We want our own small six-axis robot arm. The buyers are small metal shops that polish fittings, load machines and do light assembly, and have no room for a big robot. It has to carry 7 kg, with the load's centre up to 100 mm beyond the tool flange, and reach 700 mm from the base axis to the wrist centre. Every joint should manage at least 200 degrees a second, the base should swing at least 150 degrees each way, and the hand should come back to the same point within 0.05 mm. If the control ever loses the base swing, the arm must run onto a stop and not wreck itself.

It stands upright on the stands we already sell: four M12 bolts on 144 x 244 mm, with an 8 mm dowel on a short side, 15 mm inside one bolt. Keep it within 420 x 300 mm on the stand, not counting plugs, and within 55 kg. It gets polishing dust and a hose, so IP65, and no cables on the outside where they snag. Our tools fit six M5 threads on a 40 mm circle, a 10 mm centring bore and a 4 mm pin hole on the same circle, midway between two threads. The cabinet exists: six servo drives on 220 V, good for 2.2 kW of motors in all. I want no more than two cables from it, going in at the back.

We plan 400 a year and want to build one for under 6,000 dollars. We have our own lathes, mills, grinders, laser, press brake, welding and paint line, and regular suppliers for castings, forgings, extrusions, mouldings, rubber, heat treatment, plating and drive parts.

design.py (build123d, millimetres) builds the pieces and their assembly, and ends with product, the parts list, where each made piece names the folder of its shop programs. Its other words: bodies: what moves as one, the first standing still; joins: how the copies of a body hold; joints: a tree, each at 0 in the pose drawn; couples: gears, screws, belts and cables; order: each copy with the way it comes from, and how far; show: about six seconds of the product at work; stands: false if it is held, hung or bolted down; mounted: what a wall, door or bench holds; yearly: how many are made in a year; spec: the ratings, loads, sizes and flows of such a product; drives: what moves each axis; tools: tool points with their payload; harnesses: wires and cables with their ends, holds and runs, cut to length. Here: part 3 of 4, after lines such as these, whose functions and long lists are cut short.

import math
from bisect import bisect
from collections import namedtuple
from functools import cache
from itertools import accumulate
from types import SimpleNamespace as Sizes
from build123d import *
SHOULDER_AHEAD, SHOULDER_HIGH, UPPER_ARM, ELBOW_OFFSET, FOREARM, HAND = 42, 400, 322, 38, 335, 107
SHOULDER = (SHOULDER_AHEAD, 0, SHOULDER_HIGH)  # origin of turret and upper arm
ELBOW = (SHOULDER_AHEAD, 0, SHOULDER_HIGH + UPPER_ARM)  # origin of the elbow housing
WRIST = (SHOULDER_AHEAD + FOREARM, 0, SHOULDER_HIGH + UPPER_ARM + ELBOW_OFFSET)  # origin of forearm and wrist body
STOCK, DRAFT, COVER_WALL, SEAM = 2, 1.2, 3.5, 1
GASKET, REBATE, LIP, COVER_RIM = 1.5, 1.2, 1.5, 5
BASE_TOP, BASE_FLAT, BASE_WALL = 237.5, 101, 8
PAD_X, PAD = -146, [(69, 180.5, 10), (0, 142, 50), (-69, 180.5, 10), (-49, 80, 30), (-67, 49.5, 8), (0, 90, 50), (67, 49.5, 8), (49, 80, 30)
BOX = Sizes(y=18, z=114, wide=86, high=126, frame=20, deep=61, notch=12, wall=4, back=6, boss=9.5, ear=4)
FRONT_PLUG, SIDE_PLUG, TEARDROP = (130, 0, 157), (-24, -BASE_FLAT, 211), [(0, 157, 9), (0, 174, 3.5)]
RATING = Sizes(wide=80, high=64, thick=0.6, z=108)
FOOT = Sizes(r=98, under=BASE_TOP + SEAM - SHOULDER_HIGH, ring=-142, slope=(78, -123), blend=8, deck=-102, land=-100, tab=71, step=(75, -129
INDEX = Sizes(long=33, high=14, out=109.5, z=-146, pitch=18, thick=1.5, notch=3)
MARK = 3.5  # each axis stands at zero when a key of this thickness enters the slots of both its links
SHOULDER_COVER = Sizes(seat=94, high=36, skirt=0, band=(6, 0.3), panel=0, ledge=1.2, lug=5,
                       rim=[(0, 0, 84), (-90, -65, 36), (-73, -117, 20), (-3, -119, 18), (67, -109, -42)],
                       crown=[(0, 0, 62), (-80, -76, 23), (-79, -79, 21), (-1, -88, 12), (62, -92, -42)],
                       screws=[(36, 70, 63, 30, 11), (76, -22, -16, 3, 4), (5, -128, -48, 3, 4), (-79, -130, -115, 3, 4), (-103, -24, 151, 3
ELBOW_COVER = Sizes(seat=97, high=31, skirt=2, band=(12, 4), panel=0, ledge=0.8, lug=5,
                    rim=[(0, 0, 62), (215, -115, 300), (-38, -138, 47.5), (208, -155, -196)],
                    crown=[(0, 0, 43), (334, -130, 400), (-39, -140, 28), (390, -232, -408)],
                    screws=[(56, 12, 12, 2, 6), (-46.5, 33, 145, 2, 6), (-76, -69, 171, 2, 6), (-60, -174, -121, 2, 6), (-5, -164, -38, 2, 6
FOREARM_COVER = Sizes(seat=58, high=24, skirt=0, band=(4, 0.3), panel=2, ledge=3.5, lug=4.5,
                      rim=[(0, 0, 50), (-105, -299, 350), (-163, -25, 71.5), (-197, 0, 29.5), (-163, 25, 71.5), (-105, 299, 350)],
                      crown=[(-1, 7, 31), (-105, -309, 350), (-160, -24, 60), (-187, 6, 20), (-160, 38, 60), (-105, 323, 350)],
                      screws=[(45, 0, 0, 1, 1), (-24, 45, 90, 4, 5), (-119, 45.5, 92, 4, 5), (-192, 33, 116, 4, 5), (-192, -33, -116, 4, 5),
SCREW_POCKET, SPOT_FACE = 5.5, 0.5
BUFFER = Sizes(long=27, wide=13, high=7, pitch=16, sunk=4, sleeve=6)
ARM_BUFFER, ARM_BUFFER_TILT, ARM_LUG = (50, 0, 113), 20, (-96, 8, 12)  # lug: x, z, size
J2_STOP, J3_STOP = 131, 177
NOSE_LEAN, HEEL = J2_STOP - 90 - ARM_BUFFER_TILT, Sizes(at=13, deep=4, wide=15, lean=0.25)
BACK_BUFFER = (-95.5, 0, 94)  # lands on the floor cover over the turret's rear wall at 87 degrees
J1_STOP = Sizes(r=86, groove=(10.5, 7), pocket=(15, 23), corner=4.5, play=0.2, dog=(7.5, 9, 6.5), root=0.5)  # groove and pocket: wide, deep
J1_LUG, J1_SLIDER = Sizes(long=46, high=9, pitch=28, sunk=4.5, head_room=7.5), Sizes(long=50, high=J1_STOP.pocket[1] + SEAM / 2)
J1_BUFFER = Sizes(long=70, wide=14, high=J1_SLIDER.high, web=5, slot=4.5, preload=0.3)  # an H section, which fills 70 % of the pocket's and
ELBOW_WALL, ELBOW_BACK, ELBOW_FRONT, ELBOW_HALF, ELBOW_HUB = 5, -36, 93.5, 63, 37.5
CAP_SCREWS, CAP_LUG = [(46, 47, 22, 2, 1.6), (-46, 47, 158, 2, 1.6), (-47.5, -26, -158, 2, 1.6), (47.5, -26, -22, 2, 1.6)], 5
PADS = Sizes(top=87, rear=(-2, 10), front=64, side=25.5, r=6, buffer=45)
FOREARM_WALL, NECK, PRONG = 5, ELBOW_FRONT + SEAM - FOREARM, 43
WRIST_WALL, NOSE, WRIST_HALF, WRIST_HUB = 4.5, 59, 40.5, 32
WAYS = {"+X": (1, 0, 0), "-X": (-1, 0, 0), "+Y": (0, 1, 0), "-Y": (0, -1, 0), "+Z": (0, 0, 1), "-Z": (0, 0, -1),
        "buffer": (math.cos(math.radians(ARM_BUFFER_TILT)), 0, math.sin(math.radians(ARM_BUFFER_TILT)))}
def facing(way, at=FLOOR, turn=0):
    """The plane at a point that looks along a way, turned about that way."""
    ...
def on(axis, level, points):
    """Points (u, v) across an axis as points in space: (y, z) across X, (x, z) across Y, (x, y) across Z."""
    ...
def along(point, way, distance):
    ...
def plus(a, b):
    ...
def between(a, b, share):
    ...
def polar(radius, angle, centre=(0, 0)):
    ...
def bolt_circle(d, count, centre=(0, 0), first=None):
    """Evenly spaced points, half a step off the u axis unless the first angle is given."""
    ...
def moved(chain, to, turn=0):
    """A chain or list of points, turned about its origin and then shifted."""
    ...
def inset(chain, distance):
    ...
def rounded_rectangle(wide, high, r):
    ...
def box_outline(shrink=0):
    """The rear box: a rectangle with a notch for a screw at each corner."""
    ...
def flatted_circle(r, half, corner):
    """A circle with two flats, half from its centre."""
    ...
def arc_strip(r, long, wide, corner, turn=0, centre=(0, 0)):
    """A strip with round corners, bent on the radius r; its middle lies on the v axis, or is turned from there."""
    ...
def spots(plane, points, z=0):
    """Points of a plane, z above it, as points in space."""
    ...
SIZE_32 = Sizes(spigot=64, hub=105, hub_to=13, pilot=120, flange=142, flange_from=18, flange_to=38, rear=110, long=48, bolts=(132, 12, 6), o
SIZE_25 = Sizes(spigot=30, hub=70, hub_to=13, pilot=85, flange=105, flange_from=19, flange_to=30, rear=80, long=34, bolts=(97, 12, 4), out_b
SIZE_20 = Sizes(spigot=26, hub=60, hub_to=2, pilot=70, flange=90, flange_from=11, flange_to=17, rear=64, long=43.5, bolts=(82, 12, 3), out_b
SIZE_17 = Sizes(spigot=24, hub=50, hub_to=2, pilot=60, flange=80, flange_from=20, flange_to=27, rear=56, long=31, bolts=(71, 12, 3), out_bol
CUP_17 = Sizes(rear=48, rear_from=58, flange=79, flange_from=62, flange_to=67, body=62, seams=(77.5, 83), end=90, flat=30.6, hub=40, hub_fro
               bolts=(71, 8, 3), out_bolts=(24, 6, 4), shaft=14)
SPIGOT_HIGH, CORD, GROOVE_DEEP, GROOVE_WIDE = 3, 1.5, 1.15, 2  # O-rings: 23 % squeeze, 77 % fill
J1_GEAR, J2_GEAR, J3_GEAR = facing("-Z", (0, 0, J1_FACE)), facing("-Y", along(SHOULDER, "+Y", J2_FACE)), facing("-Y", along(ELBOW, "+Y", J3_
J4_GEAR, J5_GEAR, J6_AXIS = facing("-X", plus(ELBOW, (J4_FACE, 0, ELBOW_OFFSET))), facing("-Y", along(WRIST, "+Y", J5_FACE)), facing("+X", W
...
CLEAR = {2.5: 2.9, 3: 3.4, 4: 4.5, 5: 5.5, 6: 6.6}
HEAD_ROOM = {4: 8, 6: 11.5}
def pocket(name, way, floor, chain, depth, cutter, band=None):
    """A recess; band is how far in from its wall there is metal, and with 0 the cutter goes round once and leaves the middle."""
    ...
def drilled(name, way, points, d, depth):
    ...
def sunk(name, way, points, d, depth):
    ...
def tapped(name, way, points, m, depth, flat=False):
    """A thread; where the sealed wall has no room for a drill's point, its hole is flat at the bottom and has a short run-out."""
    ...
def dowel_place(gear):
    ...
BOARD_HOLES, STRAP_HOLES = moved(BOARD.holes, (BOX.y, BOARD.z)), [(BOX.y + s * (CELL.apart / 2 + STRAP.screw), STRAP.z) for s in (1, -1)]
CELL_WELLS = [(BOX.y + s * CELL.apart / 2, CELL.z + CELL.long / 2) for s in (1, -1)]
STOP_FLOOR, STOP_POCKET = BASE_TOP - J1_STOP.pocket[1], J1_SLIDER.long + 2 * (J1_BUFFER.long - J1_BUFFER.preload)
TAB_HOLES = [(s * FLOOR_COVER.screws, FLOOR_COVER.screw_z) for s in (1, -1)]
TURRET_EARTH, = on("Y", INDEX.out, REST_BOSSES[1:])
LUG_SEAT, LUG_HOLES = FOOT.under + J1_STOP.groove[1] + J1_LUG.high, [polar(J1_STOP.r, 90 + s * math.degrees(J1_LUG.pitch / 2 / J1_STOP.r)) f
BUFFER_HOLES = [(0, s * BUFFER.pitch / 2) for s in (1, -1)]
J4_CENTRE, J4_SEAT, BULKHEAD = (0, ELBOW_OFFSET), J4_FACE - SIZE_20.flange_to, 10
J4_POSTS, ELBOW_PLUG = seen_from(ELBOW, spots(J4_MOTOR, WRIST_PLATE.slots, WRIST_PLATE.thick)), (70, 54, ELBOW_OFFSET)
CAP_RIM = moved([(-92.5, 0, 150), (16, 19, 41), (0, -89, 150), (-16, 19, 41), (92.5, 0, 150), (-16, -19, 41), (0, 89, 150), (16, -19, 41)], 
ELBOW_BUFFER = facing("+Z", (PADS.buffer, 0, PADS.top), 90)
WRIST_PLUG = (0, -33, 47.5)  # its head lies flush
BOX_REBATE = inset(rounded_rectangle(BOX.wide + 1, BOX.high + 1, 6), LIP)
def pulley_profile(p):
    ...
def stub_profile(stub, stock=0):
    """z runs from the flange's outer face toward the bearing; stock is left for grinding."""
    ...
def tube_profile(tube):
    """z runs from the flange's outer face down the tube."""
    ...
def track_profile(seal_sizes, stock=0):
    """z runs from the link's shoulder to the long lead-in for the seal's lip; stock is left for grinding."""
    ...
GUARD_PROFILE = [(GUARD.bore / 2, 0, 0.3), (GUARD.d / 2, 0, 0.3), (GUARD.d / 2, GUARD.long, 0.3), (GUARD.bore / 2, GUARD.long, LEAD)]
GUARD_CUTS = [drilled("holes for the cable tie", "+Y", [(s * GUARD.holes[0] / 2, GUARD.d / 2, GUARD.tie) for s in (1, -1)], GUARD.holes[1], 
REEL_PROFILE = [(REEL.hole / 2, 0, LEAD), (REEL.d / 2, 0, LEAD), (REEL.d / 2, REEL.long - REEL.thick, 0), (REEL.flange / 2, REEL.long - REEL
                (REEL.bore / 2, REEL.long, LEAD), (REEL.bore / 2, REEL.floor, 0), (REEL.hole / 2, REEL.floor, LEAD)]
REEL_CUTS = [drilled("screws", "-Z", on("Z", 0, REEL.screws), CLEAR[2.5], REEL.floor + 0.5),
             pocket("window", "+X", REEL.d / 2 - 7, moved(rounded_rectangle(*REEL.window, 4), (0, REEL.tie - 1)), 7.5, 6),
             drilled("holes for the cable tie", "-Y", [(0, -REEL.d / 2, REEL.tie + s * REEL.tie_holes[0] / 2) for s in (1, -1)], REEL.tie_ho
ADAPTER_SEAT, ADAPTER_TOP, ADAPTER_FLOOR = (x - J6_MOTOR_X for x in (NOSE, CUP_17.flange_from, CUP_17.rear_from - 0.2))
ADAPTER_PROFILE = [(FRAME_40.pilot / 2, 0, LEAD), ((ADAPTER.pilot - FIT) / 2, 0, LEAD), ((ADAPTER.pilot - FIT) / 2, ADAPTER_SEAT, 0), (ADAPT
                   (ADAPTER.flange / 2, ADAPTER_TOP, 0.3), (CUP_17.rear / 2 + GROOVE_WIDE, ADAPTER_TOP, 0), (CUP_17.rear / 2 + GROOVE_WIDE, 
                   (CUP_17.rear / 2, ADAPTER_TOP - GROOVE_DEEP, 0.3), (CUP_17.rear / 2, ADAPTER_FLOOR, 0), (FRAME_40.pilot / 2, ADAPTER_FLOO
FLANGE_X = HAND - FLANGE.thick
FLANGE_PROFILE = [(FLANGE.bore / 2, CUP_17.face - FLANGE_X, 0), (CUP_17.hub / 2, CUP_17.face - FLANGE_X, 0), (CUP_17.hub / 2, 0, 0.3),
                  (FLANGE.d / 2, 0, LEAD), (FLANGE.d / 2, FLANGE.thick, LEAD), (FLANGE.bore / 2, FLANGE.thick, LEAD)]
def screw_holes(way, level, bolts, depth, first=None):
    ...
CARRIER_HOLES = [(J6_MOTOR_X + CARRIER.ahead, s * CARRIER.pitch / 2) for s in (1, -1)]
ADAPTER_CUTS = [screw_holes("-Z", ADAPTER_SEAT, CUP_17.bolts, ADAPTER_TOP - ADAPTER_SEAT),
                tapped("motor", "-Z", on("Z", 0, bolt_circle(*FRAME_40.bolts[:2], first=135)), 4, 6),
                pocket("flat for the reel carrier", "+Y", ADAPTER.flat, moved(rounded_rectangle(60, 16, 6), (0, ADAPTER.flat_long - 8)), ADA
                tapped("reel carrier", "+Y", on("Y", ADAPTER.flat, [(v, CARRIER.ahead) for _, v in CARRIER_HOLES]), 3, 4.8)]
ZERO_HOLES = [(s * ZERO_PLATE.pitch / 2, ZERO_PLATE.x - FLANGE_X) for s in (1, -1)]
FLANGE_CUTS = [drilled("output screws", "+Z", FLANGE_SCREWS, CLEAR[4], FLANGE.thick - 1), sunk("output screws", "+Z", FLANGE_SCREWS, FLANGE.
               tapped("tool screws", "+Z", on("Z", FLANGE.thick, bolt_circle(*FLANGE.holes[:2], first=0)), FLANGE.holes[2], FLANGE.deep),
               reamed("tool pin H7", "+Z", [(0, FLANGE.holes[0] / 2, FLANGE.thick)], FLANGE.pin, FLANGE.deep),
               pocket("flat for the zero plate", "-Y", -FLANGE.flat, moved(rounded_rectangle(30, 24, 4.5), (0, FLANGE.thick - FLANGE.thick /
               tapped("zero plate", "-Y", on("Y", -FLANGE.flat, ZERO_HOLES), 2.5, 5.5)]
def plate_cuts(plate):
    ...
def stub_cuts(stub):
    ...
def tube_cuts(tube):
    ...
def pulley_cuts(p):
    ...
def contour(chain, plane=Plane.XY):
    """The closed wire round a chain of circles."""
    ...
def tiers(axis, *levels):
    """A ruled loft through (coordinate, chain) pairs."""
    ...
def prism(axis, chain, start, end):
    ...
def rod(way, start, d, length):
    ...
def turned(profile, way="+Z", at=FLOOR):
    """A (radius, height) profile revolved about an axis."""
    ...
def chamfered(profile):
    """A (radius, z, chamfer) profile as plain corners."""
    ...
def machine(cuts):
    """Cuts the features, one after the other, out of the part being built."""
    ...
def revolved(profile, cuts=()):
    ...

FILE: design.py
def tooth_space(p):
    """One side of an HTD groove that opens along x: the centres of its root and tip radius, the ends of its flank, and where it meets the land."""
    f, flank = p.form, Vector(polar(1, p.form.flank))
    root, out, reach = Vector(p.tip / 2 - f.deep + f.root, 0), Vector(-flank.Y, flank.X), p.tip / 2 - f.tip + 0.02
    beside = root + out * (f.root + f.tip)
    long = math.sqrt(reach ** 2 - beside.dot(out) ** 2) - beside.dot(flank)
    tip = beside + flank * long
    return Sizes(root=root, tip=tip, low=root + out * f.root, high=tip - out * f.tip, land=tip + tip.normalized() * f.tip)


def pulley(p):
    t = tooth_space(p)
    with BuildSketch() as space:
        with BuildLine():
            RadiusArc((t.root.X - p.form.root, 0), t.low, p.form.root)
            Line(t.low, t.high)
            RadiusArc(t.high, t.land, -p.form.tip)
            Line(t.land, (p.tip, 0))
            mirror(about=Plane.XZ)
        make_face()
    with BuildPart() as part:
        add(revolved(pulley_profile(p), pulley_cuts(p)))
        with BuildSketch(Plane.XY.offset(p.long)):
            with PolarLocations(0, p.teeth):
                add(space.sketch)
        extrude(amount=-p.face, mode=Mode.SUBTRACT)
        if p.key:
            with BuildSketch():
                Rectangle(keyway_top(p.bore, p.key), p.key[0], align=(Align.MIN, Align.CENTER))
            extrude(amount=p.long, mode=Mode.SUBTRACT)
    return part.part


def keyway_top(bore, key):
    return bore / 2 + key[1] + 0.2


def make_j1_motor_pulley():
    return pulley(J1_SMALL)


def make_j1_reducer_pulley():
    return pulley(J1_LARGE)


def make_j3_motor_pulley():
    return pulley(J3_SMALL)


def make_j3_reducer_pulley():
    return pulley(J3_LARGE)


def make_wrist_motor_pulley():
    return pulley(WRIST_SMALL)


def make_j4_reducer_pulley():
    return pulley(J4_LARGE)


def make_j5_reducer_pulley():
    return pulley(J5_LARGE)


def make_j2_stub():
    return revolved(stub_profile(J2_STUB), stub_cuts(J2_STUB))


def make_j3_stub():
    return revolved(stub_profile(J3_STUB), stub_cuts(J3_STUB))


def make_j5_stub():
    return revolved(stub_profile(J5_STUB), stub_cuts(J5_STUB))


def make_j1_cable_tube():
    return revolved(tube_profile(J1_TUBE), tube_cuts(J1_TUBE))


def make_j4_cable_tube():
    return revolved(tube_profile(J4_TUBE))


def make_j1_seal_track():
    return revolved(track_profile(J1_SEAL))


def make_j4_seal_track():
    return revolved(track_profile(J4_SEAL))


def make_j2_cable_guard():
    return revolved(GUARD_PROFILE, GUARD_CUTS)


def make_j5_cable_reel():
    return revolved(REEL_PROFILE, REEL_CUTS)


def make_j6_adapter():
    return revolved(ADAPTER_PROFILE, ADAPTER_CUTS)


def make_tool_flange():
    return revolved(FLANGE_PROFILE, FLANGE_CUTS)


# ---------------------------------------------------------------- the J1 stop; its pieces are drawn round the J1 axis
DOG = arc_strip(J1_STOP.r, *J1_STOP.dog[:2], 1)
LUG_OUTLINE, SLIDER_OUTLINE = (arc_strip(J1_STOP.r, block.long, room[0] - J1_STOP.play, J1_STOP.corner) for block, room in ((J1_LUG, J1_STOP.groove), (J1_SLIDER, J1_STOP.pocket)))
LUG_CUTS = [drilled("screws", "+Z", on("Z", J1_LUG.high, LUG_HOLES), CLEAR[4], J1_LUG.high + 0.5), sunk("screws", "+Z", on("Z", J1_LUG.high, LUG_HOLES), J1_LUG.head_room, J1_LUG.sunk)]


def stop_block(outline, high, cuts=()):
    """A curved block with a dog on its top."""
    with BuildPart() as part:
        extrude(Face(contour(outline)), amount=high, dir=(0, 0, 1))
        extrude(Face(contour(DOG)), amount=high + J1_STOP.dog[2], dir=(0, 0, 1))
        fillet(part.faces().filter_by(Plane.XY).sort_by(Axis.Z)[1].inner_wires()[0].edges(), J1_STOP.root)
        machine(cuts)
    return part.part


def make_j1_stop_lug():
    return stop_block(LUG_OUTLINE, J1_LUG.high, LUG_CUTS)


def make_j1_stop_slider():
    return stop_block(SLIDER_OUTLINE, J1_SLIDER.high)


def make_j1_buffer():
    b, outline = J1_BUFFER, arc_strip(J1_STOP.r, J1_BUFFER.long, J1_BUFFER.wide, J1_STOP.corner)
    with BuildPart() as part:
        add(tiers("Z", (-b.high / 2, inset(outline, 0.1)), (0, outline), (b.high / 2, inset(outline, 0.1))))
        slot = arc_strip(J1_STOP.r, b.long - b.wide + b.slot, b.slot, 1.5)
        add([tiers("Z", (s * b.web / 2, inset(slot, 0.1)), (s * (b.high / 2 + 1), inset(slot, -0.1))) for s in (1, -1)], mode=Mode.SUBTRACT)
    return part.part


# ---------------------------------------------------------------- flat and bent pieces
def flat(outline, thick, holes=(), d=0):
    """A blank of that outline with round holes."""
    with BuildPart() as part:
        with BuildSketch():
            add(outline)
            if holes:
                with Locations(*(tuple(hole[:2]) for hole in holes)):
                    Circle(d / 2, mode=Mode.SUBTRACT)
        extrude(amount=thick)
    return part.part


def pulley_flange(p):
    """The loose flange, through which the end screw clamps a pulley."""
    return flat(Circle(p.flange / 2), WASHER, [(0, 0)], CLEAR[p.end])


def make_j1_motor_pulley_flange():
    return pulley_flange(J1_SMALL)


def make_j3_motor_pulley_flange():
    return pulley_flange(J3_SMALL)


def make_j3_reducer_pulley_flange():
    return pulley_flange(J3_LARGE)


def make_wrist_motor_pulley_flange():
    return pulley_flange(WRIST_SMALL)


def make_j4_motor_pulley_flange():
    """It slips over shaft and key, and the pulley clamps it to the collar."""
    p = WRIST_SMALL
    with BuildPart() as part:
        with BuildSketch():
            Circle(p.flange / 2)
            Circle(p.bore / 2 + 0.15, mode=Mode.SUBTRACT)
            Rectangle(keyway_top(p.bore, p.key) + 0.1, p.key[0] + 0.4, align=(Align.MIN, Align.CENTER), mode=Mode.SUBTRACT)
        extrude(amount=WASHER)
    return part.part


def make_j5_reducer_pulley_flange():
    return pulley_flange(J5_LARGE)


def plate_blank(plate):
    with BuildPart() as part:
        with BuildSketch():
            add(Face(contour(plate.chain)))
            Circle(plate.motor.pilot / 2 - 1, mode=Mode.SUBTRACT)
            with Locations(*plate.slots):
                SlotCenterToCenter(2 * TENSION, CLEAR[plate.screw], mode=Mode.SUBTRACT)
        extrude(amount=plate.thick)
    return part.part


def motor_plate(plate):
    with BuildPart() as part:
        add(plate_blank(plate))
        machine(plate_cuts(plate))
    return part.part


def make_j1_motor_plate():
    return motor_plate(J1_PLATE)


def make_j3_motor_plate():
    return motor_plate(J3_PLATE)


def make_wrist_motor_plate():
    return motor_plate(WRIST_PLATE)


def cover_gasket(rim, screws, gear=None):
    """A band that fills a cover's rebate and passes inside each screw."""
    outer = Face(contour(inset(rim, LIP + 0.2)))
    with BuildPart() as part:
        with BuildSketch():
            add(outer)
            add(Face(contour(inset(rim, COVER_RIM))), mode=Mode.SUBTRACT)
            with Locations(*(Location((u, v), way_out) for u, v, way_out, *_ in screws)):
                Circle(SCREW_POCKET + 0.5)
                with Locations((4, 0)):
                    SlotCenterToCenter(8, CLEAR[4], mode=Mode.SUBTRACT)
            add(outer, mode=Mode.INTERSECT)
            if gear:
                Circle((gear.flange + 1) / 2, mode=Mode.SUBTRACT)
        extrude(amount=GASKET)
    return part.part


def make_shoulder_gasket():
    return cover_gasket(SHOULDER_COVER.rim, SHOULDER_COVER.screws)


def make_elbow_gasket():
    return cover_gasket(ELBOW_COVER.rim, ELBOW_COVER.screws, SIZE_25)


def make_forearm_gasket():
    return cover_gasket(FOREARM_COVER.rim, FOREARM_COVER.screws, SIZE_17)


def make_cap_gasket():
    return cover_gasket(CAP_RIM, CAP_SCREWS)


def make_box_gasket():
    return flat(Face(contour(inset(BOX_REBATE, 0.2)), [contour(box_outline(BOX.wall + 0.5))]), GASKET, BOX_SCREWS, CLEAR[4])


def make_bottom_gasket():
    return flat(Face(contour(inset(HATCH.opening, 0.2 - HATCH.land)), [contour(inset(HATCH.opening, -0.5))]), GASKET)


def make_cell_pad():
    return flat(RectangleRounded(CELL_PAD.wide, CELL_PAD.high, 2), CELL_PAD.thick)


def floor_outline():
    """The floor cover's disc, trimmed to pass between the cheeks."""
    return flatted_circle(FLOOR_COVER.r, FLOOR_COVER.half, 8)


def make_bottom_plate():
    return flat(Face(contour(inset(HATCH.recess, 1))), HATCH.thick, HATCH.screws, CLEAR[4])


def make_index_plate():
    with BuildSketch() as outline:
        SlotOverall(INDEX.long, INDEX.high)
        with Locations((0, -INDEX.high / 2)):
            SlotOverall(2 * INDEX.notch, MARK, rotation=90, mode=Mode.SUBTRACT)
    return flat(outline.sketch, INDEX.thick, [(s * INDEX.pitch / 2, 0) for s in (1, -1)], CLEAR[3])


def make_rating_plate():
    return flat(RectangleRounded(RATING.wide, RATING.high, 2), RATING.thick)


def make_zero_plate():
    p, ahead = ZERO_PLATE, 3.5
    with BuildPart() as part:
        with BuildSketch():
            with Locations((ahead, 0)):
                Rectangle(p.long, p.wide, align=(Align.MAX, Align.CENTER))
                Rectangle(p.long + p.nose[0], p.nose[1], align=(Align.MAX, Align.CENTER))
            with Locations((ahead - p.long - p.nose[0], 0)):
                SlotOverall(7, 1.8, mode=Mode.SUBTRACT)
            with GridLocations(0, p.pitch, 1, 2):
                Circle(CLEAR[2.5] / 2, mode=Mode.SUBTRACT)
        extrude(amount=p.thick)
    return part.part


def bent_strip(line, thick, wide):
    """A strip along a centre line in the YZ plane, bent with an inner radius of one thickness."""
    with BuildPart() as part:
        with BuildSketch(Plane.YZ):
            with BuildLine():
                FilletPolyline(*line, radius=1.5 * thick)
            trace(line_width=thick)
        extrude(amount=wide / 2, both=True)
    return part.part


def tie_slots(b):
    """Place, height and turn of the slots that keep the cable tie: a notch in each edge, or one slot across."""
    return [(s * b.wide / 2, b.leg - TIE, 90) for s in (1, -1)] if b.lengthwise else [(0, b.leg - 2 * TIE + 1, 0)]


def cable_bracket(b):
    with BuildPart() as part:
        add(bent_strip([(b.foot, b.thick / 2), (b.thick / 2 - b.offset, b.thick / 2), (b.thick / 2 - b.offset, b.leg)], b.thick, b.wide))
        with Locations(*b.holes):
            Hole(CLEAR[b.screw] / 2)
        with BuildSketch(Plane.XZ):
            with Locations(*(Location((x, z), turn) for x, z, turn in tie_slots(b))):
                SlotOverall(*TIE_SLOT)
        extrude(amount=b.offset + 1, mode=Mode.SUBTRACT)
    return part.part


def make_short_cable_bracket():
    return cable_bracket(SHORT_BRACKET)


def make_cable_bracket():
    return cable_bracket(MIDDLE_BRACKET)


def make_long_cable_bracket():
    return cable_bracket(LONG_BRACKET)


def make_elbow_cable_bracket():
    return cable_bracket(ELBOW_BRACKET)


def make_neck_cable_bracket():
    return cable_bracket(NECK_BRACKET)


CARRIER_CUTS = [tapped("reel", "+Z", on("Z", CARRIER.thick, REEL.screws), 2.5, CARRIER.thick + 1)]


def carrier_blank():
    """A fork, between whose prongs the motor's leads lie while it slides into the wrist."""
    c = CARRIER
    with BuildSketch() as outline:
        with Locations((-c.back, 0)):
            RectangleRounded(c.back + J6_MOTOR_X + ADAPTER.flat_long - 0.3, c.wide, 2, align=(Align.MIN, Align.CENTER))
        RectangleRounded(18, 14, 2, mode=Mode.SUBTRACT)
    return flat(outline.sketch, c.thick, CARRIER_HOLES, CLEAR[3])


def make_reel_carrier():
    with BuildPart() as part:
        add(carrier_blank())
        machine(CARRIER_CUTS)
    return part.part


def strap_line():
    side, low, high = CELL.d / 2 + STRAP.thick / 2 + 0.1, STRAP.thick / 2, CELL_PAD.gap - CELL_PAD.well + CELL.d + STRAP.thick / 2
    return [(STRAP.foot, low), (side, low), (side, high), (-STRAP.past, high)]


def make_cell_strap():
    with BuildPart() as part:
        add(bent_strip(strap_line(), STRAP.thick, STRAP.wide))
        with Locations((0, STRAP.screw)):
            Hole(CLEAR[3] / 2)
    return part.part


def floor_cover_line():
    out, top = FOOT.tab + FLOOR_COVER.thick / 2, FLOOR_COVER.thick / 2
    return [(-out, -FLOOR_COVER.drop), (-out, top), (out, top), (out, -FLOOR_COVER.drop)]


def make_floor_cover():
    """The lid of the turret's floor, with a tab turned down at the front and at the back; y runs from tab to tab."""
    c = FLOOR_COVER
    with BuildPart() as part:
        add(bent_strip(floor_cover_line(), c.thick, c.tab))
        extrude(Face(contour(moved(floor_outline(), (0, 0), 90))), amount=c.thick, dir=(0, 0, 1))
        with BuildSketch(Plane.XZ):
            with Locations(*((u, z - FOOT.land) for u, z in TAB_HOLES)):
                SlotCenterToCenter(c.slot, CLEAR[4], rotation=90)
        extrude(amount=FOOT.r, both=True, mode=Mode.SUBTRACT)
    return part.part


def buffer(block):
    """A block of polyurethane with two sunk screws in sleeves."""
    with BuildPart() as part:
        add(block)
        fillet(part.edges().group_by(Axis.Z)[-1], 0.8)
        with BuildSketch(Plane.XY.offset(BUFFER.high)):
            with Locations(*BUFFER_HOLES):
                Circle(HEAD_ROOM[4] / 2 + 0.2)
        extrude(amount=-BUFFER.sunk, taper=2, mode=Mode.SUBTRACT)
        with Locations(*BUFFER_HOLES):
            Hole(BUFFER.sleeve / 2)
    return part.part


def make_buffer():
    with BuildPart() as block:
        with BuildSketch():
            SlotOverall(BUFFER.long, BUFFER.wide, rotation=90)
        extrude(amount=BUFFER.high, taper=2)
    return buffer(block.part)


def nose_at(z):
    """Where the face of the floor cover's tab crosses the shoulder buffer at the stop, z above its seat."""
    (seat, _), = moved([ARM_BUFFER[::2]], (SHOULDER_AHEAD, 0), -J2_STOP)
    lean = math.radians(NOSE_LEAN)
    return (FOOT.tab + FLOOR_COVER.thick - seat + z * math.sin(lean)) / math.cos(lean), z


def make_shoulder_buffer():
    outline = [(0, (BUFFER.long - BUFFER.wide) / 2, BUFFER.wide / 2), (0, -BUFFER.long, HEEL.wide / 2)]
    with BuildPart() as block:
        with BuildSketch(Plane.YZ):
            Polygon(nose_at(BUFFER.high), nose_at(-HEEL.deep), (-HEEL.at - HEEL.lean, -HEEL.deep), (-HEEL.at, 0), (BUFFER.long, 0), (BUFFER.long, BUFFER.high), align=None)
        extrude(amount=HEEL.wide, both=True)
        add(tiers("Z", (-HEEL.deep, inset(outline, -0.15)), (BUFFER.high, inset(outline, 0.25))), mode=Mode.INTERSECT)
    return buffer(block.part)


def make_battery_board():
    return flat(RectangleRounded(BOARD.wide, BOARD.high, 2), BOARD.thick, BOARD.holes, 3.2)


# ---------------------------------------------------------------- bought units
def ring(bore, outside, start, end):
    return turned([(bore / 2, start), (outside / 2, start), (outside / 2, end), (bore / 2, end)])


def washer(sizes):
    return ring(*sizes[:2], 0, sizes[2])


def pin(sizes):
    d, long = sizes[0] + PIN_OVER, sizes[1]
    return turned(chamfered([(0, 0, 0), (d / 2, 0, LEAD), (d / 2, long, LEAD), (0, long, 0)]))


def shaft_key(d, key, start, end):
    return prism("X", [(0, z, key[0] / 2) for z in (start + key[0] / 2, end - key[0] / 2)], d / 4, d / 2 + key[1])


def thread(m, points, start, end):
    return [{"male": False, "d": m, "pitch": PITCH[m], "from": [u, v, start], "to": [u, v, end]} for u, v in points]


def motor_sockets(m):
    """Mouths of the power and the encoder socket, the way their plugs come out, and the way their pins run."""
    if m.plugs == "side":
        return [(m.side / 2 + PLUG_BLOCK, 0, s * PLUG_APART - m.long / 2) for s in (1, -1)], (1, 0, 0), (0, 1, 0)
    if m.plugs == "leads":
        return [(m.side / 2 + 1, 0, -m.long / 2)] * 2, (1, 0, 0), (0, 1, 0)
    if m.plugs == "cap":
        return [(m.cap[0] / 2 + 2, s * (PLUG_APART + 1.5), 6 - m.long) for s in (1, -1)], (1, 0, 0), (0, 1, 0)
    return [(s * PLUG_APART, 0, -m.long - PLUG_BLOCK) for s in (1, -1)], (0, 0, -1), (0, 1, 0)

def motor_case(m):
    """Stator, brake and encoder of a servo; its mounting face lies on z = 0."""
    mouths, out, _ = motor_sockets(m)
    circle, count, screw = m.bolts
    with BuildPart() as part:
        with BuildSketch():
            Rectangle(m.side, m.side)
            Circle(m.corner, mode=Mode.INTERSECT)
            with Locations(*bolt_circle(circle, count, first=45)):
                Circle(CLEAR[screw] / 2, mode=Mode.SUBTRACT)
        extrude(amount=m.cap[1] - m.long)
        with BuildSketch(Plane.XY.offset(-m.flange)):
            with PolarLocations(circle / 2 - screw - 1, 4, 45):
                Rectangle(20, 40, align=(Align.MIN, Align.CENTER))
        extrude(amount=-m.long, mode=Mode.SUBTRACT)
        add([ring(0, m.cap[0], -m.long, m.cap[1] - m.long), ring(0, m.pilot - FIT, 0, MOTOR_PILOT)])
        left, right, high, deep = m.block
        with BuildSketch(Plane(between(*mouths, 0.5), (0, 1, 0), out)):
            with Locations(((left + right) / 2, 0)):
                Rectangle(right - left, high)
        extrude(amount=-deep)
        if m.plugs != "leads":
            with BuildSketch(*(Plane(mouth, (0, 1, 0), out) for mouth in mouths)):
                Rectangle(11, 7.5)
            extrude(amount=-6, mode=Mode.SUBTRACT)
        add([ring(0, m.shaft + 5.06, -0.75 * m.long - 0.1, MOTOR_PILOT), ring(0, m.side / 2 + 0.6, -m.long / 2 - 0.1, 0.1 - m.long / 8)], mode=Mode.SUBTRACT)
    return part.part


def motor_rotor(m):
    with BuildPart() as part:
        add([ring(0, m.shaft + 5, -0.75 * m.long, m.collar), ring(0, m.side / 2, -m.long / 2, -m.long / 8), ring(0, m.shaft - 0.01, 0, m.reach)])
        add(shaft_key(m.shaft, m.key, m.collar + 3, m.reach - 1))
        add(ring(0, m.end, m.reach - 2.5 * m.end, m.reach), mode=Mode.SUBTRACT)
    return part.part


def reducer_case(g):
    """Circular spline and outer race of the crossed-roller bearing; z runs from the output face toward the input."""
    with BuildPart() as part:
        add([ring(0, g.pilot - FIT, g.hub_to, g.flange_from), ring(0, g.flange, g.flange_from, g.flange_to), ring(0, g.rear - FIT, g.flange_to, g.long)])
        add([ring(0, g.hub + 0.06, 0, g.flange_from + 0.05), ring(0, 0.8 * g.hub + 0.1, 0, g.flange_to + 0.5), ring(0, g.shaft + 0.06, 0, g.long)], mode=Mode.SUBTRACT)
        with Locations(*bolt_circle(*g.bolts[:2])):
            Hole(CLEAR[g.bolts[2]] / 2)
    return part.part


def reducer_output(g, extra=()):
    """Flexspline cup and output hub; extra are M3 threads in the spigot."""
    (circle, count, m), (dowel, long, deep) = g.out_bolts, g.dowel
    with BuildPart() as part:
        add([ring(0, g.spigot - FIT, -SPIGOT_HIGH, 0), ring(0, g.hub, 0, g.flange_from), ring(0.8 * g.hub - 2, 0.8 * g.hub, g.flange_from, g.flange_to)])
        chamfer(part.edges().filter_by_position(Axis.Z, 0, 0).sort_by(SortBy.LENGTH)[-1], 1.2)
        add(ring(g.o_ring + CORD - GROOVE_WIDE, g.o_ring + CORD + GROOVE_WIDE, 0, GROOVE_DEEP), mode=Mode.SUBTRACT)
        add([rod("+Z", (u, v, 0), m, 2.5 * m) for u, v in bolt_circle(circle, count)] + [rod("+Z", (u, v, -SPIGOT_HIGH), 3, 9) for u, v in extra], mode=Mode.SUBTRACT)
        with BuildSketch():
            with Locations(*dowel_place(g)):
                if g in (SIZE_32, SIZE_25, SIZE_17):  # ordered with a short radial slot: the dowel lies far from the link's pilot, or is reamed in another set-up
                    SlotCenterToCenter(1, dowel + SLIP)
                else:
                    Circle((dowel + FIT) / 2)
        extrude(amount=long - deep + SETBACK, mode=Mode.SUBTRACT)
        if g.hollow:
            Hole(g.hollow / 2)
    return part.part


def wave_generator(g, seat=None, p=None):
    """The input, with the shaft end for pulley p at seat, or bored for the 80-frame motor."""
    start = g.flange_from + 0.5
    with BuildPart() as part:
        add(ring(g.hollow, 0.8 * g.hub - 2.1, (start + g.flange_to) / 2, g.flange_to + 0.4))
        if p is None:
            add([ring(FRAME_80.shaft, g.shaft, start, g.long), ring(FRAME_80.shaft, g.hollow - 2, FRAME_80.collar - J2_WALL, start)])
            add(ring(0, J2_END_WASHER[1] + 3, FRAME_80.reach + SETBACK - J2_WALL, g.long), mode=Mode.SUBTRACT)
            with BuildSketch():
                Rectangle(keyway_top(FRAME_80.shaft, FRAME_80.key), FRAME_80.key[0], align=(Align.MAX, Align.CENTER))
            extrude(amount=g.long, both=True, mode=Mode.SUBTRACT)
        elif p.bolts:
            add(ring(g.hollow, g.shaft - 0.01, start, seat + PULLEY_PILOT))
            add([rod("-Z", (u, v, seat + PULLEY_PILOT), 3, 9) for u, v in bolt_circle(*p.bolts[:2])], mode=Mode.SUBTRACT)
        else:
            end = seat + p.long - SETBACK
            add([ring(0, g.shaft, start, seat), ring(0, p.bore - 0.01, seat, end), shaft_key(p.bore, p.key, seat + 0.5, end - 0.5)])
            add(ring(0, p.end, end - 2.5 * p.end, end), mode=Mode.SUBTRACT)
    return part.part


def j6_reducer_case():
    """Circular spline and outer race, with a flat and a zero mark on the near side."""
    g, d, end = CUP_17, CUP_17.body, CUP_17.end
    seams = [(d / 2 - 0.3 * (s == 0), x + 0.3 * s, 0) for x in g.seams for s in (-1, 0, 1)]
    profile = [(g.hub / 2 + 0.03, g.rear_from, 0), ((g.rear - FIT) / 2, g.rear_from, LEAD), ((g.rear - FIT) / 2, g.flange_from, 0), (g.flange / 2, g.flange_from, LEAD), (g.flange / 2, g.flange_to, LEAD),
               (d / 2, g.flange_to, 0), *seams, (d / 2, end, LEAD), (J6_SEAL[1] / 2, end, LEAD), (J6_SEAL[1] / 2, end - J6_SEAL[2], 0), (g.hub / 2 + 0.03, end - J6_SEAL[2], 0)]
    return revolved(profile, [screw_holes("-Z", g.flange_from, g.bolts, g.flange_to - g.flange_from),
                              pocket("flat", "-Y", -g.flat, moved(rounded_rectangle(18, 26, 3.5), (0, g.flange_to + 15)), 1, 6),
                              pocket("J6 zero mark", "-Y", 0.8 - g.flat, [(0, end + 1, 0.9), (0, end - 4, 0.9)], 0.8, 1.5)])


def j6_reducer_output():
    """Flexspline cup and inner race; the lip seal runs on the race's hardened, ground hub."""
    g = CUP_17
    with BuildPart() as part:
        add([ring(0, g.hub - SLIP, g.hub_from, g.face), ring(g.hub - 1.5, g.hub - SLIP, g.rear_from + 1, g.hub_from)])
        add([rod("-Z", (u, v, g.face), 4, 10) for u, v in bolt_circle(*g.out_bolts[:2])], mode=Mode.SUBTRACT)
    return part.part


def j6_wave_generator():
    g = CUP_17
    with BuildPart() as part:
        add(ring(FRAME_40.shaft, g.shaft, J6_MOTOR_X + FRAME_40.collar, J6_MOTOR_X + FRAME_40.reach + SETBACK))
        chamfer(part.edges().group_by(Axis.Z)[0].sort_by(SortBy.LENGTH)[-1], LEAD)
        add(ring(FRAME_40.shaft, g.hub - 1.56, g.rear_from + 1, g.flange_to))
        with BuildSketch():
            Rectangle(keyway_top(FRAME_40.shaft, FRAME_40.key), FRAME_40.key[0], align=(Align.MIN, Align.CENTER))
        extrude(amount=g.face, mode=Mode.SUBTRACT)
    return part.part


def bearing_ring(sizes, inner):
    bore, outside, wide = sizes
    race, play = bore + 0.35 * (outside - bore), 0 if inner else 0.03
    core = ring(bore, race + 2 * play, 0, wide) + ring(bore, race + 4 + 2 * play, 2 - play, wide - 2 + play)
    return core if inner else ring(race, outside, 0, wide) - core


def lip_seal(sizes):
    """Its closed side lies on z = 0; lip and rubber jacket are drawn as fitted, without their oversize"""
    a, b, wide = sizes[0] / 2, sizes[1] / 2, sizes[2]
    return turned([(a + 1, 0), (b, 0), (b, wide), (b - 1.5, wide), (b - 1.5, 1.5), (a + 2.5, 1.5), (a + 2, wide - 1.5), (a, wide - 1.5), (a, wide - 3)])


def o_ring(bore):
    return Solid.make_torus((bore + CORD) / 2, CORD / 2)


HEADS = {"ISO4762": {2.5: (4.5, 2.5, 2), 3: (5.5, 3, 2.5), 4: (7, 4, 3), 5: (8.5, 5, 4), 6: (10, 6, 5)},
         "ISO7380": {3: (5.7, 1.65, 2), 4: (7.6, 2.2, 2.5), 5: (9.5, 2.75, 3)}, "DIN908": {8: (12, 3, 4)}}  # across, high, key


def screw(standard, m, length):
    d, high, key = HEADS[standard][m]
    edge = [(d / 2, 0.15 * high), (0.44 * d, 0.5 * high), (0.26 * d, high)] if standard == "ISO7380" else [(d / 2, 0.9 * high), (0.45 * d, high)]
    with BuildPart() as part:
        add(turned([(0, -length), (0.38 * m, -length), (m / 2, 0.12 * m - length), (m / 2, 0), (d / 2, 0), *edge, (0, high)]))
        with BuildSketch(Plane.XY.offset(high)):
            RegularPolygon(key / 2, 6, major_radius=False)
        extrude(amount=-0.55 * high, mode=Mode.SUBTRACT)
    return part.part


def panel_socket(s):
    """A round socket with a square flange, whose back lies on z = 0."""
    with BuildPart() as part:
        with BuildSketch():
            RectangleRounded(s.flange, s.flange, 4)
            with Locations(*s.screws):
                Circle(s.hole / 2, mode=Mode.SUBTRACT)
        extrude(amount=s.thick)
        add([ring(s.barrel - 3, s.barrel, s.thick, s.out), ring(0, s.body, -s.into, 0)])
    return part.part


# ---------------------------------------------------------------- copies: places, bodies, joins and the order of assembly
PLACES, BODIES, JOINS, ORDER, SCREWS = {}, {"base": []}, [], [], {}


def copy_of(piece, body, plane):
    """Notes one more copy of a piece and gives its name."""
    PLACES.setdefault(piece, []).append(plane.location)
    BODIES.setdefault(body, []).append(name := f"{piece}-{len(PLACES[piece])}")
    return name


def put(names, way, travel, steps=ORDER):
    steps.append({"put": [names] if isinstance(names, str) else names, "from": [round(c, 5) for c in (WAYS[way] if isinstance(way, str) else way)], "travel": travel})
    return names


def put_group(name, steps, way, travel):
    ORDER.append({"group": name, "steps": steps})
    put("@" + name, way, travel)


def flipped(plane):
    return Plane(plane.origin, plane.x_dir, -plane.z_dir)


def fasten(body, m, length, plane, points, z=0, back=False, standard="ISO4762", steps=ORDER):
    """Screws whose heads bear z above the points of a plane, and look along it or back; cap screws are of class 12.9."""
    piece = {"ISO4762": f"Cap screw M{m}x{length}, thread lock", "ISO7380": f"Button screw M{m}x{length}, thread lock", "DIN908": "Screw plug, thread lock"}[standard]
    SCREWS[piece], way = (standard, m, length), plane.z_dir * (-1 if back else 1)
    return put([copy_of(piece, body, Plane(p, plane.x_dir, way)) for p in spots(plane, points, z)], way, length + 2, steps)


def press(piece, body, plane, into, way, travel=20):
    JOINS.append([name := put(copy_of(piece, body, plane), way, travel), into, "press"])
    return name


def press_dowel(g, plane, body, into, steps=ORDER):
    """The hardened dowel for a reducer's output, pressed into the link over an anvil before the reducer is there."""
    seat = Plane(*spots(plane, dowel_place(g), -g.dowel[2]), plane.x_dir, plane.z_dir)
    JOINS.append([put(copy_of("Pin {}x{}".format(*g.dowel), body, seat), plane.z_dir, 70, steps), into, "press"])


def lay_washers(sizes, body, plane, points, steps=ORDER):
    put([copy_of("Washer {}x{}x{}".format(*sizes), body, Plane(p, plane.x_dir, plane.z_dir)) for p in spots(plane, points)], plane.z_dir, 30, steps)


def clamp_generator(joint, m, sizes, plane, steps=ORDER):
    """The washer and end screw that draw a wave generator against the collar of its motor's shaft."""
    lay_washers(sizes, f"{joint} input", end := plane.offset(m.reach + SETBACK), [(0, 0)], steps)
    fasten(f"{joint} input", m.end, 12 if m.end == 5 else 8, end, [(0, 0)], sizes[2], standard="ISO7380", steps=steps)


def with_track(joint, link, body, shoulder):
    """A link with its seal track; retaining compound holds the ring and seals its seat."""
    steps = [{"put": [link]}]
    JOINS.append([put(copy_of(f"{joint} seal track", body, shoulder), shoulder.z_dir, 20, steps), link, "glue"])
    return steps


def reducer(joint, g, plane, fixed, moving, steps):
    """The three parts of a reducer, and the O-ring in its output face."""
    put([copy_of(f"{joint} reducer case", fixed, plane), copy_of(f"{joint} reducer output", moving, plane), copy_of(f"{joint} wave generator", f"{joint} input", plane)], plane.z_dir, 10, steps)
    put(copy_of(f"O-ring {g.o_ring}", moving, plane.offset(GROOVE_DEEP / 2)), -plane.z_dir, 10, steps)


def lay_o_ring(bore, body, way, mouth, travel=40, steps=ORDER):
    """An O-ring in a seat whose mouth looks along a way."""
    put(copy_of(f"O-ring {bore}", body, facing(way, mouth).offset(-GROOVE_DEEP / 2)), way, travel, steps)


def mount_pulley(piece, p, body, plane, steps, closing=None):
    """A pulley: bolted to a hollow shaft and open at its end, or clamped by a loose flange that goes on in the steps of closing."""
    name = put(copy_of(piece, body, plane), plane.z_dir, p.long + 25, steps)
    if p.bolts:
        fasten(body, 3, 20, plane, bolt_circle(*p.bolts[:2]), p.long, steps=steps)
    else:
        put(copy_of(piece + " flange", body, plane.offset(p.long)), plane.z_dir, 20, closing)
        fasten(body, p.end, 12 if p.end == 5 else 8, plane, [(0, 0)], p.long + WASHER, standard="ISO7380", steps=closing)
    return name


def mount_motor(joint, m, plane, body, rotor, length, steps=ORDER):
    put([copy_of(f"{joint} motor", body, plane), copy_of(f"{joint} motor rotor", rotor, plane)], -plane.z_dir, m.long + 60, steps)
    fasten(body, m.bolts[2], length, plane, bolt_circle(*m.bolts[:2], first=45), -m.flange, back=True, steps=steps)


def belt_drive(joint, kind, plate, small, plane, body, gear, flanges=None, turned_round=False):
    """A motor with its plate and pulley, built aside. From the belt's side it is followed by the belt and the flanges of both pulleys.
    From behind it brings the belt between its own flanges, and slips it over the open end of the reducer's pulley. A spring gauge draws the plate along its slots."""
    steps, from_behind, closing = [], flanges is None, flanges or []
    put(copy_of(f"{kind} motor plate", body, plane), plane.z_dir, 10, steps)
    mount_motor(joint, plate.motor, plane, body, f"{joint} rotor", {80: 14, 60: 12, 40: 10}[plate.motor.side], steps)
    rotor, collar = f"{joint} rotor", plane.offset(plate.motor.collar)
    edge = collar.offset((WASHER if turned_round else small.long - small.face) + BELT_PLAY / 2).origin
    centre = gear.origin + gear.z_dir * (edge - gear.origin).dot(gear.z_dir)
    loop = {"put": [copy_of(f"{joint} belt", body, Plane(centre, edge - centre, plane.z_dir))], "from": [round(c, 5) for c in plane.z_dir], "travel": 30}
    if turned_round:
        put(copy_of(f"{joint} motor pulley flange", rotor, collar), plane.z_dir, 30, steps)
        steps.append(loop)
        wheel = put(copy_of(f"{kind} motor pulley", rotor, flipped(end := collar.offset(WASHER + small.long))), plane.z_dir, 30, steps)
        lay_washers(WRIST_END_WASHER, rotor, end, [(0, 0)], steps)
        fasten(rotor, small.end, 8, end, [(0, 0)], WRIST_END_WASHER[2], standard="ISO7380", steps=steps)
    else:
        wheel = mount_pulley(f"{kind} motor pulley", small, rotor, collar, steps, closing)
        steps += [loop, *closing] * from_behind
    put_group(f"{joint} motor unit", steps, plane.z_dir * (-1 if from_behind else 1), 200)
    if not from_behind:
        ORDER.extend([loop, *closing])
    fasten(body, plate.screw, 16 if plate.screw == 5 else 12, plane, plate.slots, 0 if from_behind else plate.thick, from_behind)
    return wheel


def belt(stage, small, large):
    """The belt's back, lying on the tips of both pulleys."""
    chain = [(0, 0, large.tip / 2), (stage.centres, 0, small.tip / 2)]
    return prism("Z", inset(chain, -stage.form.back), 0, stage.wide) - prism("Z", chain, 0, stage.wide)


def support_bearing(joint, stub, origin, link, fixed, moving):
    """The ball bearing and its seal in the far side of a link."""
    face = facing("-Y", along(origin, "+Y", stub.face))
    rings = [copy_of(f"{joint} bearing {which} ring", body, face.offset(stub.seal[2])) for which, body in (("outer", moving), ("inner", fixed))]
    steps = [{"put": [link]}]
    put(rings, "+Y", 80, steps)
    seal = put(copy_of("Lip seal {}x{}x{}".format(*stub.seal), moving, face), "+Y", 70, steps)
    JOINS.extend([[rings[0], link, "glue"], [seal, link, "press"]])  # retaining compound holds the outer ring; the inner one floats on its stub
    return steps


def close_fork(joint, stub, origin, body):
    plane = facing("-Y", along(origin, "+Y", stub.seat + stub.thick))
    lay_o_ring(stub.bearing[0] + STUB_STEP, body, "+Y", along(origin, "+Y", stub.seat), 60)
    put(copy_of(f"{joint} stub", body, plane), "+Y", 90)
    fasten(body, stub.bolts[2], 10 if stub.bolts[2] == 4 else 8, plane, bolt_circle(*stub.bolts[:2]), back=True)


def bolt_case(g, plane, body, from_output=False):
    fasten(body, g.bolts[2], {6: 30, 4: 20, 3: 12}[g.bolts[2]], plane, bolt_circle(*g.bolts[:2]), g.flange_from if from_output else g.flange_to, from_output)


def bolt_output(g, plane, body, wall, length):
    if g is SIZE_32:
        lay_washers(HARD_WASHER, body, flipped(plane.offset(-wall)), bolt_circle(*g.out_bolts[:2]))
        wall += HARD_WASHER[2]
    fasten(body, g.out_bolts[2], length, plane, bolt_circle(*g.out_bolts[:2]), -wall, back=True)


def bracket_place(b):
    seat = bracket_plane(b)
    plane = Plane(seat.origin + Vector(b.origin), seat.x_dir, seat.z_dir)
    return Plane(plane.offset(b.sizes.thick).origin, -plane.x_dir, -plane.z_dir) if b.hangs else plane


def mount_bracket(b, length=8, steps=ORDER):
    name = put(copy_of(b.sizes.name, b.body, plane := bracket_place(b)), b.way, b.sizes.leg + 20, steps)
    fasten(b.body, b.sizes.screw, length, plane, b.sizes.holes, 0 if b.hangs else b.sizes.thick, b.hangs, steps=steps)
    return name


def seal(sizes, body, way, face, into):
    return press("Lip seal {}x{}x{}".format(*sizes), body, flipped(facing(way, face)), into, way)


def lay_gasket(piece, body, face, into, way, travel):
    """A gasket in a rebate that runs from the plane face along (1) or against (-1) its normal. Like foam and O-rings it is drawn unsqueezed"""
    put(copy_of(piece, body, face.offset((into * REBATE - GASKET) / 2)), way, travel)


def close_covers(name, cover, origin, body):
    for word, way, side in (("Near", "-Y", -1), ("Far", "+Y", 1)):
        plane = facing("-Y", along(origin, way, cover.seat))
        lay_gasket(f"{name.capitalize()} gasket", body, plane, -side, way, 45)
        put(copy_of(f"{word} {name} cover", body, Plane(plane.origin)), way, 45)
        fasten(body, 4, 12, plane, cover.screws, -side * cover.lug, back=side > 0)


TIES, WHEELS = Sizes(), {}

# J1
ORDER.append({"put": [copy_of("Base", "base", Plane.XY)]})
reducer("J1", SIZE_32, J1_GEAR, "base", "turret", aside := [])
large = mount_pulley("J1 reducer pulley", J1_LARGE, "J1 input", J1_GEAR.offset(J1_PULLEY), aside)
put(copy_of("J1 cable tube", "turret", tube_top := J1_GEAR.offset(-SPIGOT_HIGH - J1_TUBE.thick)), "+Z", 100, aside)
fasten("turret", 3, 10, tube_top, J1_TUBE.screws, back=True, steps=aside)
put_group("J1 reducer unit", aside, "+Z", 110)
bolt_case(SIZE_32, J1_GEAR, "base", True)
seal(J1_SEAL, "base", "+Z", (0, 0, BASE_TOP), "Base-1")
WHEELS["J1"] = belt_drive("J1", "J1", J1_PLATE, J1_SMALL, J1_MOTOR, "base", J1_GEAR), large
TIES.base = mount_bracket(BRACKETS.base)
put(copy_of("J1 stop slider", "base", Plane.XY.offset(STOP_FLOOR)), "+Z", 40)
for side in (1, -1):
    turn = side * math.degrees((J1_SLIDER.long + J1_BUFFER.long - J1_BUFFER.preload) / 2 / J1_STOP.r)
    put(copy_of("J1 buffer", "base", facing("+Z", (0, 0, STOP_FLOOR + J1_BUFFER.high / 2), turn)), "+Z", 40)
aside = with_track("J1", copy_of("Turret", "turret", Plane(SHOULDER)), "turret", facing("-Z", (0, 0, BASE_TOP + SEAM)))
press_dowel(SIZE_32, J1_GEAR, "turret", "Turret-1", aside)
put(copy_of("J1 stop lug", "turret", seat := facing("-Z", (0, 0, SHOULDER_HIGH + LUG_SEAT))), "-Z", 30, aside)
fasten("turret", 4, 12, seat, LUG_HOLES, J1_LUG.high - J1_LUG.sunk, steps=aside)
put_group("turret unit", aside, "+Z", 50)
bolt_output(SIZE_32, J1_GEAR, "turret", J1_WALL, 25)
ORDER.append({"put": [copy_of("Deck cap", "turret", Plane.XY.offset(SHOULDER_HIGH + DECK_CAP.z))], "path": [[0, 0, 18], [-190, 0, 0]]})
JOINS.append(["Deck cap-1", "Turret-1", "press"])
ORDER.append({"put": [copy_of("Floor cover", "turret", facing("+Z", (0, 0, SHOULDER_HIGH + FOOT.land), 90))], "path": [[0, 0, FLOOR_COVER.drop + 0.5], [-220, 0, 0]]})
for way in ("+X", "-X"):
    fasten("turret", 4, 8, facing("+X", (0, 0, SHOULDER_HIGH)), TAB_HOLES, WAYS[way][0] * (FOOT.tab + FLOOR_COVER.thick), way == "-X", "ISO7380")

# J2. Here and at J3 the drive-side seal goes in ahead of the reducer, lip outward, so that the hub enters it from its back.
# The dowel would not pass the fork, so it is pressed once the link hangs there: the ram comes through the near bore, the anvil through the far one.
seal(J2_SEAL, "turret", "-Y", J2_GEAR.offset(SEAL_SHOULDER + J2_SEAL[2]).origin, "Turret-1")
put_group("upper arm unit", support_bearing("J2", J2_STUB, SHOULDER, copy_of("Upper arm", "upper arm", Plane(SHOULDER)), "turret", "upper arm"), "+Z", 200)
press_dowel(SIZE_32, J2_GEAR, "upper arm", "Upper arm-1")
reducer("J2", SIZE_32, J2_GEAR, "turret", "upper arm", aside := [])
put_group("J2 reducer unit", aside, "-Y", 80)
bolt_case(SIZE_32, J2_GEAR, "turret")
bolt_output(SIZE_32, J2_GEAR, "upper arm", J2_WALL - J2_SUNK, 20)
mount_motor("J2", FRAME_80, J2_MOTOR, "upper arm", "J2 input", 20)
clamp_generator("J2", FRAME_80, J2_END_WASHER, J2_MOTOR)
TIES.drum = put(copy_of("J2 cable guard", "upper arm", facing("+Y", along(SHOULDER, "+Y", GUARD.y), 180)), "+Y", 90)
JOINS.append([TIES.drum, "Upper arm-1", "glue"])  # retaining compound
close_fork("J2", J2_STUB, SHOULDER, "turret")
TIES.cheek = mount_bracket(BRACKETS.cheek)

# J3
seal(J3_SEAL, "upper arm", "-Y", J3_GEAR.offset(SEAL_SHOULDER + J3_SEAL[2]).origin, "Upper arm-1")
put_group("elbow unit", support_bearing("J3", J3_STUB, ELBOW, copy_of("Elbow housing", "elbow", Plane(ELBOW)), "upper arm", "elbow"), "+Z", 140)
press_dowel(SIZE_25, J3_GEAR, "elbow", "Elbow housing-1")
reducer("J3", SIZE_25, J3_GEAR, "upper arm", "elbow", aside := [])
large = mount_pulley("J3 reducer pulley", J3_LARGE, "J3 input", J3_GEAR.offset(J3_PULLEY), aside, flanges := [])
put_group("J3 reducer unit", aside, "-Y", 60)
bolt_case(SIZE_25, J3_GEAR, "upper arm")
bolt_output(SIZE_25, J3_GEAR, "elbow", J3_WALL, 20)
close_fork("J3", J3_STUB, ELBOW, "upper arm")
WHEELS["J3"] = belt_drive("J3", "J3", J3_PLATE, J3_SMALL, J3_MOTOR, "upper arm", J3_GEAR, flanges), large
TIES.waist, TIES.prong = mount_bracket(BRACKETS.waist), mount_bracket(BRACKETS.prong)

# J4
reducer("J4", SIZE_20, J4_GEAR, "elbow", "forearm", aside := [])
large = mount_pulley("J4 reducer pulley", J4_LARGE, "J4 input", J4_GEAR.offset(J4_PULLEY), aside)
put_group("J4 reducer unit", aside, "+X", 80)
bolt_case(SIZE_20, J4_GEAR, "elbow", True)
seal(J4_SEAL, "elbow", "+X", plus(ELBOW, (ELBOW_FRONT, *J4_CENTRE)), "Elbow housing-1")
WHEELS["J4"] = belt_drive("J4", "Wrist", WRIST_PLATE, WRIST_SMALL, J4_MOTOR, "elbow", J4_GEAR, turned_round=True), large
TIES.elbow = mount_bracket(BRACKETS.elbow)
put(copy_of("J4 cable tube", "forearm", J4_GEAR.offset(-SPIGOT_HIGH - J4_TUBE.thick)), "+X", 80)
aside = with_track("J4", copy_of("Forearm", "forearm", Plane(WRIST)), "forearm", facing("-X", along(WRIST, "+X", NECK)))
press_dowel(SIZE_20, J4_GEAR, "forearm", "Forearm-1", aside)
put_group("forearm unit", aside, "+X", 30)
bolt_output(SIZE_20, J4_GEAR, "forearm", J4_WALL, 20)
press("Sealing cap", "forearm", facing("-X", along(WRIST, "+X", ACCESS.x)), "Forearm-1", "+X", 140)

# J5
aside = support_bearing("J5", J5_STUB, WRIST, copy_of("Wrist body", "wrist", Plane(WRIST)), "forearm", "wrist")
JOINS.append([put(copy_of("Lip seal {}x{}x{}".format(*J5_SEAL), "wrist", facing("+Y", along(WRIST, "-Y", WRIST_HALF))), "-Y", 20, aside), "Wrist body-1", "press"])
press_dowel(SIZE_17, J5_GEAR, "wrist", "Wrist body-1", aside)
put_group("wrist unit", aside, "+X", 130)
reducer("J5", SIZE_17, J5_GEAR, "forearm", "wrist", aside := [])
large = mount_pulley("J5 reducer pulley", J5_LARGE, "J5 input", J5_GEAR.offset(J5_PULLEY), aside, flanges := [])
lay_o_ring(SIZE_17.pilot, "forearm", "-Y", J5_GEAR.offset(SIZE_17.flange_from).origin)
put_group("J5 reducer unit", aside, "-Y", 50)
bolt_case(SIZE_17, J5_GEAR, "forearm")
bolt_output(SIZE_17, J5_GEAR, "wrist", J5_WALL, 12)
close_fork("J5", J5_STUB, WRIST, "forearm")
WHEELS["J5"] = belt_drive("J5", "Wrist", WRIST_PLATE, WRIST_SMALL, J5_MOTOR, "forearm", J5_GEAR, flanges), large
TIES.neck, TIES.fork = mount_bracket(BRACKETS.neck), mount_bracket(BRACKETS.fork, 6)

# J6
put(copy_of("J6 adapter", "wrist", J6_AXIS.offset(J6_MOTOR_X)), "+X", 10, aside := [])
JOINS.append([put(copy_of("Lip seal {}x{}x{}".format(*J6_INPUT_SEAL), "wrist", J6_MOTOR.offset(ADAPTER_FLOOR - J6_INPUT_SEAL[2])), "+X", 20, aside), "J6 adapter-1", "press"])
mount_motor("J6", LEADED_40, J6_MOTOR, "wrist", "J6 input", 10, aside)
put(copy_of("J6 wave generator", "J6 input", facing("+X", WRIST)), "+X", 30, aside)
clamp_generator("J6", LEADED_40, WRIST_END_WASHER, J6_MOTOR, aside)
put(copy_of("Reel carrier", "wrist", seat := facing("+Y", along(WRIST, "+Y", ADAPTER.flat))), "+Y", 20, aside)
fasten("wrist", 3, 6, seat, CARRIER_HOLES, CARRIER.thick, steps=aside)
lay_o_ring(ADAPTER.pilot, "wrist", "+X", along(WRIST, "+X", NOSE))
put_group("J6 drive unit", aside, "+X", 130)
lay_o_ring(CUP_17.rear, "wrist", "+X", along(WRIST, "+X", CUP_17.flange_from))
put([copy_of("J6 reducer case", "wrist", J6_AXIS), copy_of("J6 reducer output", "flange", J6_AXIS)], "+X", 30)
fasten("wrist", 3, 16, J6_AXIS, bolt_circle(*CUP_17.bolts[:2]), CUP_17.flange_to)
seal(J6_SEAL, "wrist", "+X", along(WRIST, "+X", CUP_17.end), "J6 reducer case-1")
put(copy_of("Tool flange", "flange", J6_AXIS.offset(FLANGE_X)), "+X", 20)
fasten("flange", 4, 16, J6_AXIS, bolt_circle(*CUP_17.out_bolts[:2]), HAND - FLANGE.sunk)
put(copy_of("Zero plate", "flange", seat := facing("-Y", plus(WRIST, (ZERO_PLATE.x, -FLANGE.flat, 0)))), "-Y", 10)
fasten("flange", 2.5, 6, seat, [(0, u) for u, _ in ZERO_HOLES], ZERO_PLATE.thick)
REEL_PLANE = facing("+Y", along(WRIST, "+Y", ADAPTER.flat + CARRIER.thick), 180)
TIES.reel = put(copy_of("J5 cable reel", "wrist", REEL_PLANE), "+Y", 70)
fasten("wrist", 2.5, 6, REEL_PLANE, REEL.screws, REEL.floor)

# Encoder cells and their board, on the base's rear pad
REAR = facing("+X", (PAD_X, 0, 0))
put([copy_of("Board spacer", "base", facing("-X", p)) for p in spots(REAR, BOARD_HOLES)], "-X", 10)
BOARD_PLANE = facing("-X", (PAD_X - BOARD.spacer, BOX.y, BOARD.z), 180)

put(copy_of("Battery board", "base", BOARD_PLANE), "-X", 20)
fasten("base", 3, 12, BOARD_PLANE, BOARD.holes, BOARD.thick)
CELLS = [(PAD_X + CELL_PAD.well - CELL_PAD.gap - CELL.d / 2, y, CELL.z) for y, _ in CELL_WELLS]
for cell, well, turn in zip(CELLS, CELL_WELLS, (-90, 90)):
    JOINS.append([put(copy_of("Cell pad", "base", facing("-X", (PAD_X + CELL_PAD.well, *well))), "-X", 10), "Base-1", "glue"])  # self-adhesive foam
    put(copy_of("Encoder cell", "base", Plane(cell)), "-X", 20)
    put(copy_of("Cell strap", "base", facing("-X", (PAD_X, well[0], STRAP.z), turn)), "-X", 20)
fasten("base", 3, 6, REAR, STRAP_HOLES, -STRAP.thick, back=True)
# Earth screws: body, seat, the way the head looks, the way the wire leaves.
EARTH_POINTS = {"earth": ("base", (PAD_X, *EARTHS[0]), "-X", "+Z"), "bond": ("base", (PAD_X, *EARTHS[1]), "-X", "+Z"),
                "turret earth": ("turret", plus(SHOULDER, TURRET_EARTH), "+Y", "+Z"), "arm earth": ("upper arm", plus(SHOULDER, ARM_EARTH), "+Y", "-Z"),
                "elbow earth": ("elbow", plus(ELBOW, ELBOW_EARTH), "-X", "-Z"), "forearm earth": ("forearm", plus(WRIST, FOREARM_EARTH), "+Y", "+Z")}
EARTH_SCREWS = {name: fasten(link_body, 4, 6, facing(way, at), [(0, 0)], LUG)[0] for name, (link_body, at, way, _) in EARTH_POINTS.items()}
lay_gasket("Box gasket", "base", facing("+X", (PAD_X, BOX.y, BOX.z)), -1, "-X", 30)
WIRED_AFTER = put(copy_of("Box frame", "base", Plane((PAD_X, BOX.y, BOX.z))), "-X", 30)

# Covers, plugs, marks and buffers
lay_gasket("Box gasket", "base", facing("+X", (BOX_X, BOX.y, BOX.z)), 1, "-X", 30)
put(copy_of("Rear box", "base", Plane((BOX_X, BOX.y, BOX.z))), "-X", 10, aside := [])
SOCKET_SEATS = {piece: facing("-X", (BOX_X - BOX.deep + s.sunk, BOX.y, BOX.z + s.z)) for piece, s in SOCKETS.items()}
for piece, seat in SOCKET_SEATS.items():
    put(copy_of(piece, "base", seat), "-X", 20, aside)
    fasten("base", 3, 8, seat, SOCKETS[piece].screws, SOCKETS[piece].thick, steps=aside)
put_group("rear box unit", aside, "-X", 30)
fasten("base", 4, 30, facing("-X", (BOX_X, BOX.y, BOX.z)), BOX_SCREWS, BOX.ear)
lay_gasket("Bottom gasket", "base", seat := facing("-Z", (0, 0, HATCH.deep)), -1, "-Z", 15)
put(copy_of("Bottom plate", "base", seat), "-Z", 15)
fasten("base", 4, 10, seat, HATCH.screws, HATCH.thick, standard="ISO7380")
close_covers("shoulder", SHOULDER_COVER, SHOULDER, "turret")
close_covers("elbow", ELBOW_COVER, ELBOW, "upper arm")
close_covers("forearm", FOREARM_COVER, WRIST, "forearm")
lay_gasket("Cap gasket", "elbow", seat := facing("+X", along(ELBOW, "+X", ELBOW_BACK)), -1, "-X", 70)
put(copy_of("Elbow cap", "elbow", Plane(seat.origin)), "-X", 70)
fasten("elbow", 4, 12, seat, CAP_SCREWS, -CAP_LUG, back=True)
for way in ("-Y", "+Y"):
    put(copy_of("Index plate", "turret", seat := facing(way, along((0, 0, SHOULDER_HIGH + INDEX.z), way, INDEX.out), 180 * (way == "+Y"))), way, 10)
    fasten("turret", 3, 6, seat, [(s * INDEX.pitch / 2, 0) for s in (1, -1)], INDEX.thick, standard="ISO7380")
for piece, link_body, seat in (("Shoulder buffer", "upper arm", facing("buffer", plus(SHOULDER, ARM_BUFFER))), ("Buffer", "upper arm", facing("-X", plus(SHOULDER, BACK_BUFFER), 90)),
                               ("Buffer", "elbow", facing("+Z", plus(ELBOW, ELBOW_BUFFER.origin), 90))):
    put(copy_of(piece, link_body, seat), seat.z_dir, 10)
    put([copy_of("Buffer sleeve", link_body, Plane(p, seat.x_dir, seat.z_dir)) for p in spots(seat, BUFFER_HOLES)], seat.z_dir, 10)
    fasten(link_body, 4, 8, seat, BUFFER_HOLES, BUFFER.high - BUFFER.sunk, standard="ISO7380")
# The front plug shuts the port for the leak test; three more shut the rooms behind the lip seals of J1, J4 and J5, and one a spare thread on top of the elbow.
fasten("base", 8, 8, facing("+X", FRONT_PLUG), [(0, 0)], -2, standard="DIN908")
fasten("base", 8, 8, facing("-Y", SIDE_PLUG), [(0, 0)], -1, standard="DIN908")
fasten("elbow", 5, 6, facing("+Y", plus(ELBOW, ELBOW_PLUG)), [(0, 0)], standard="ISO7380")
fasten("elbow", 5, 6, Plane(ELBOW), [(PADS.front, 0)], PADS.top, standard="ISO7380")
fasten("wrist", 4, 8, Plane(plus(WRIST, WRIST_PLUG)), [(0, 0)], standard="ISO7380")
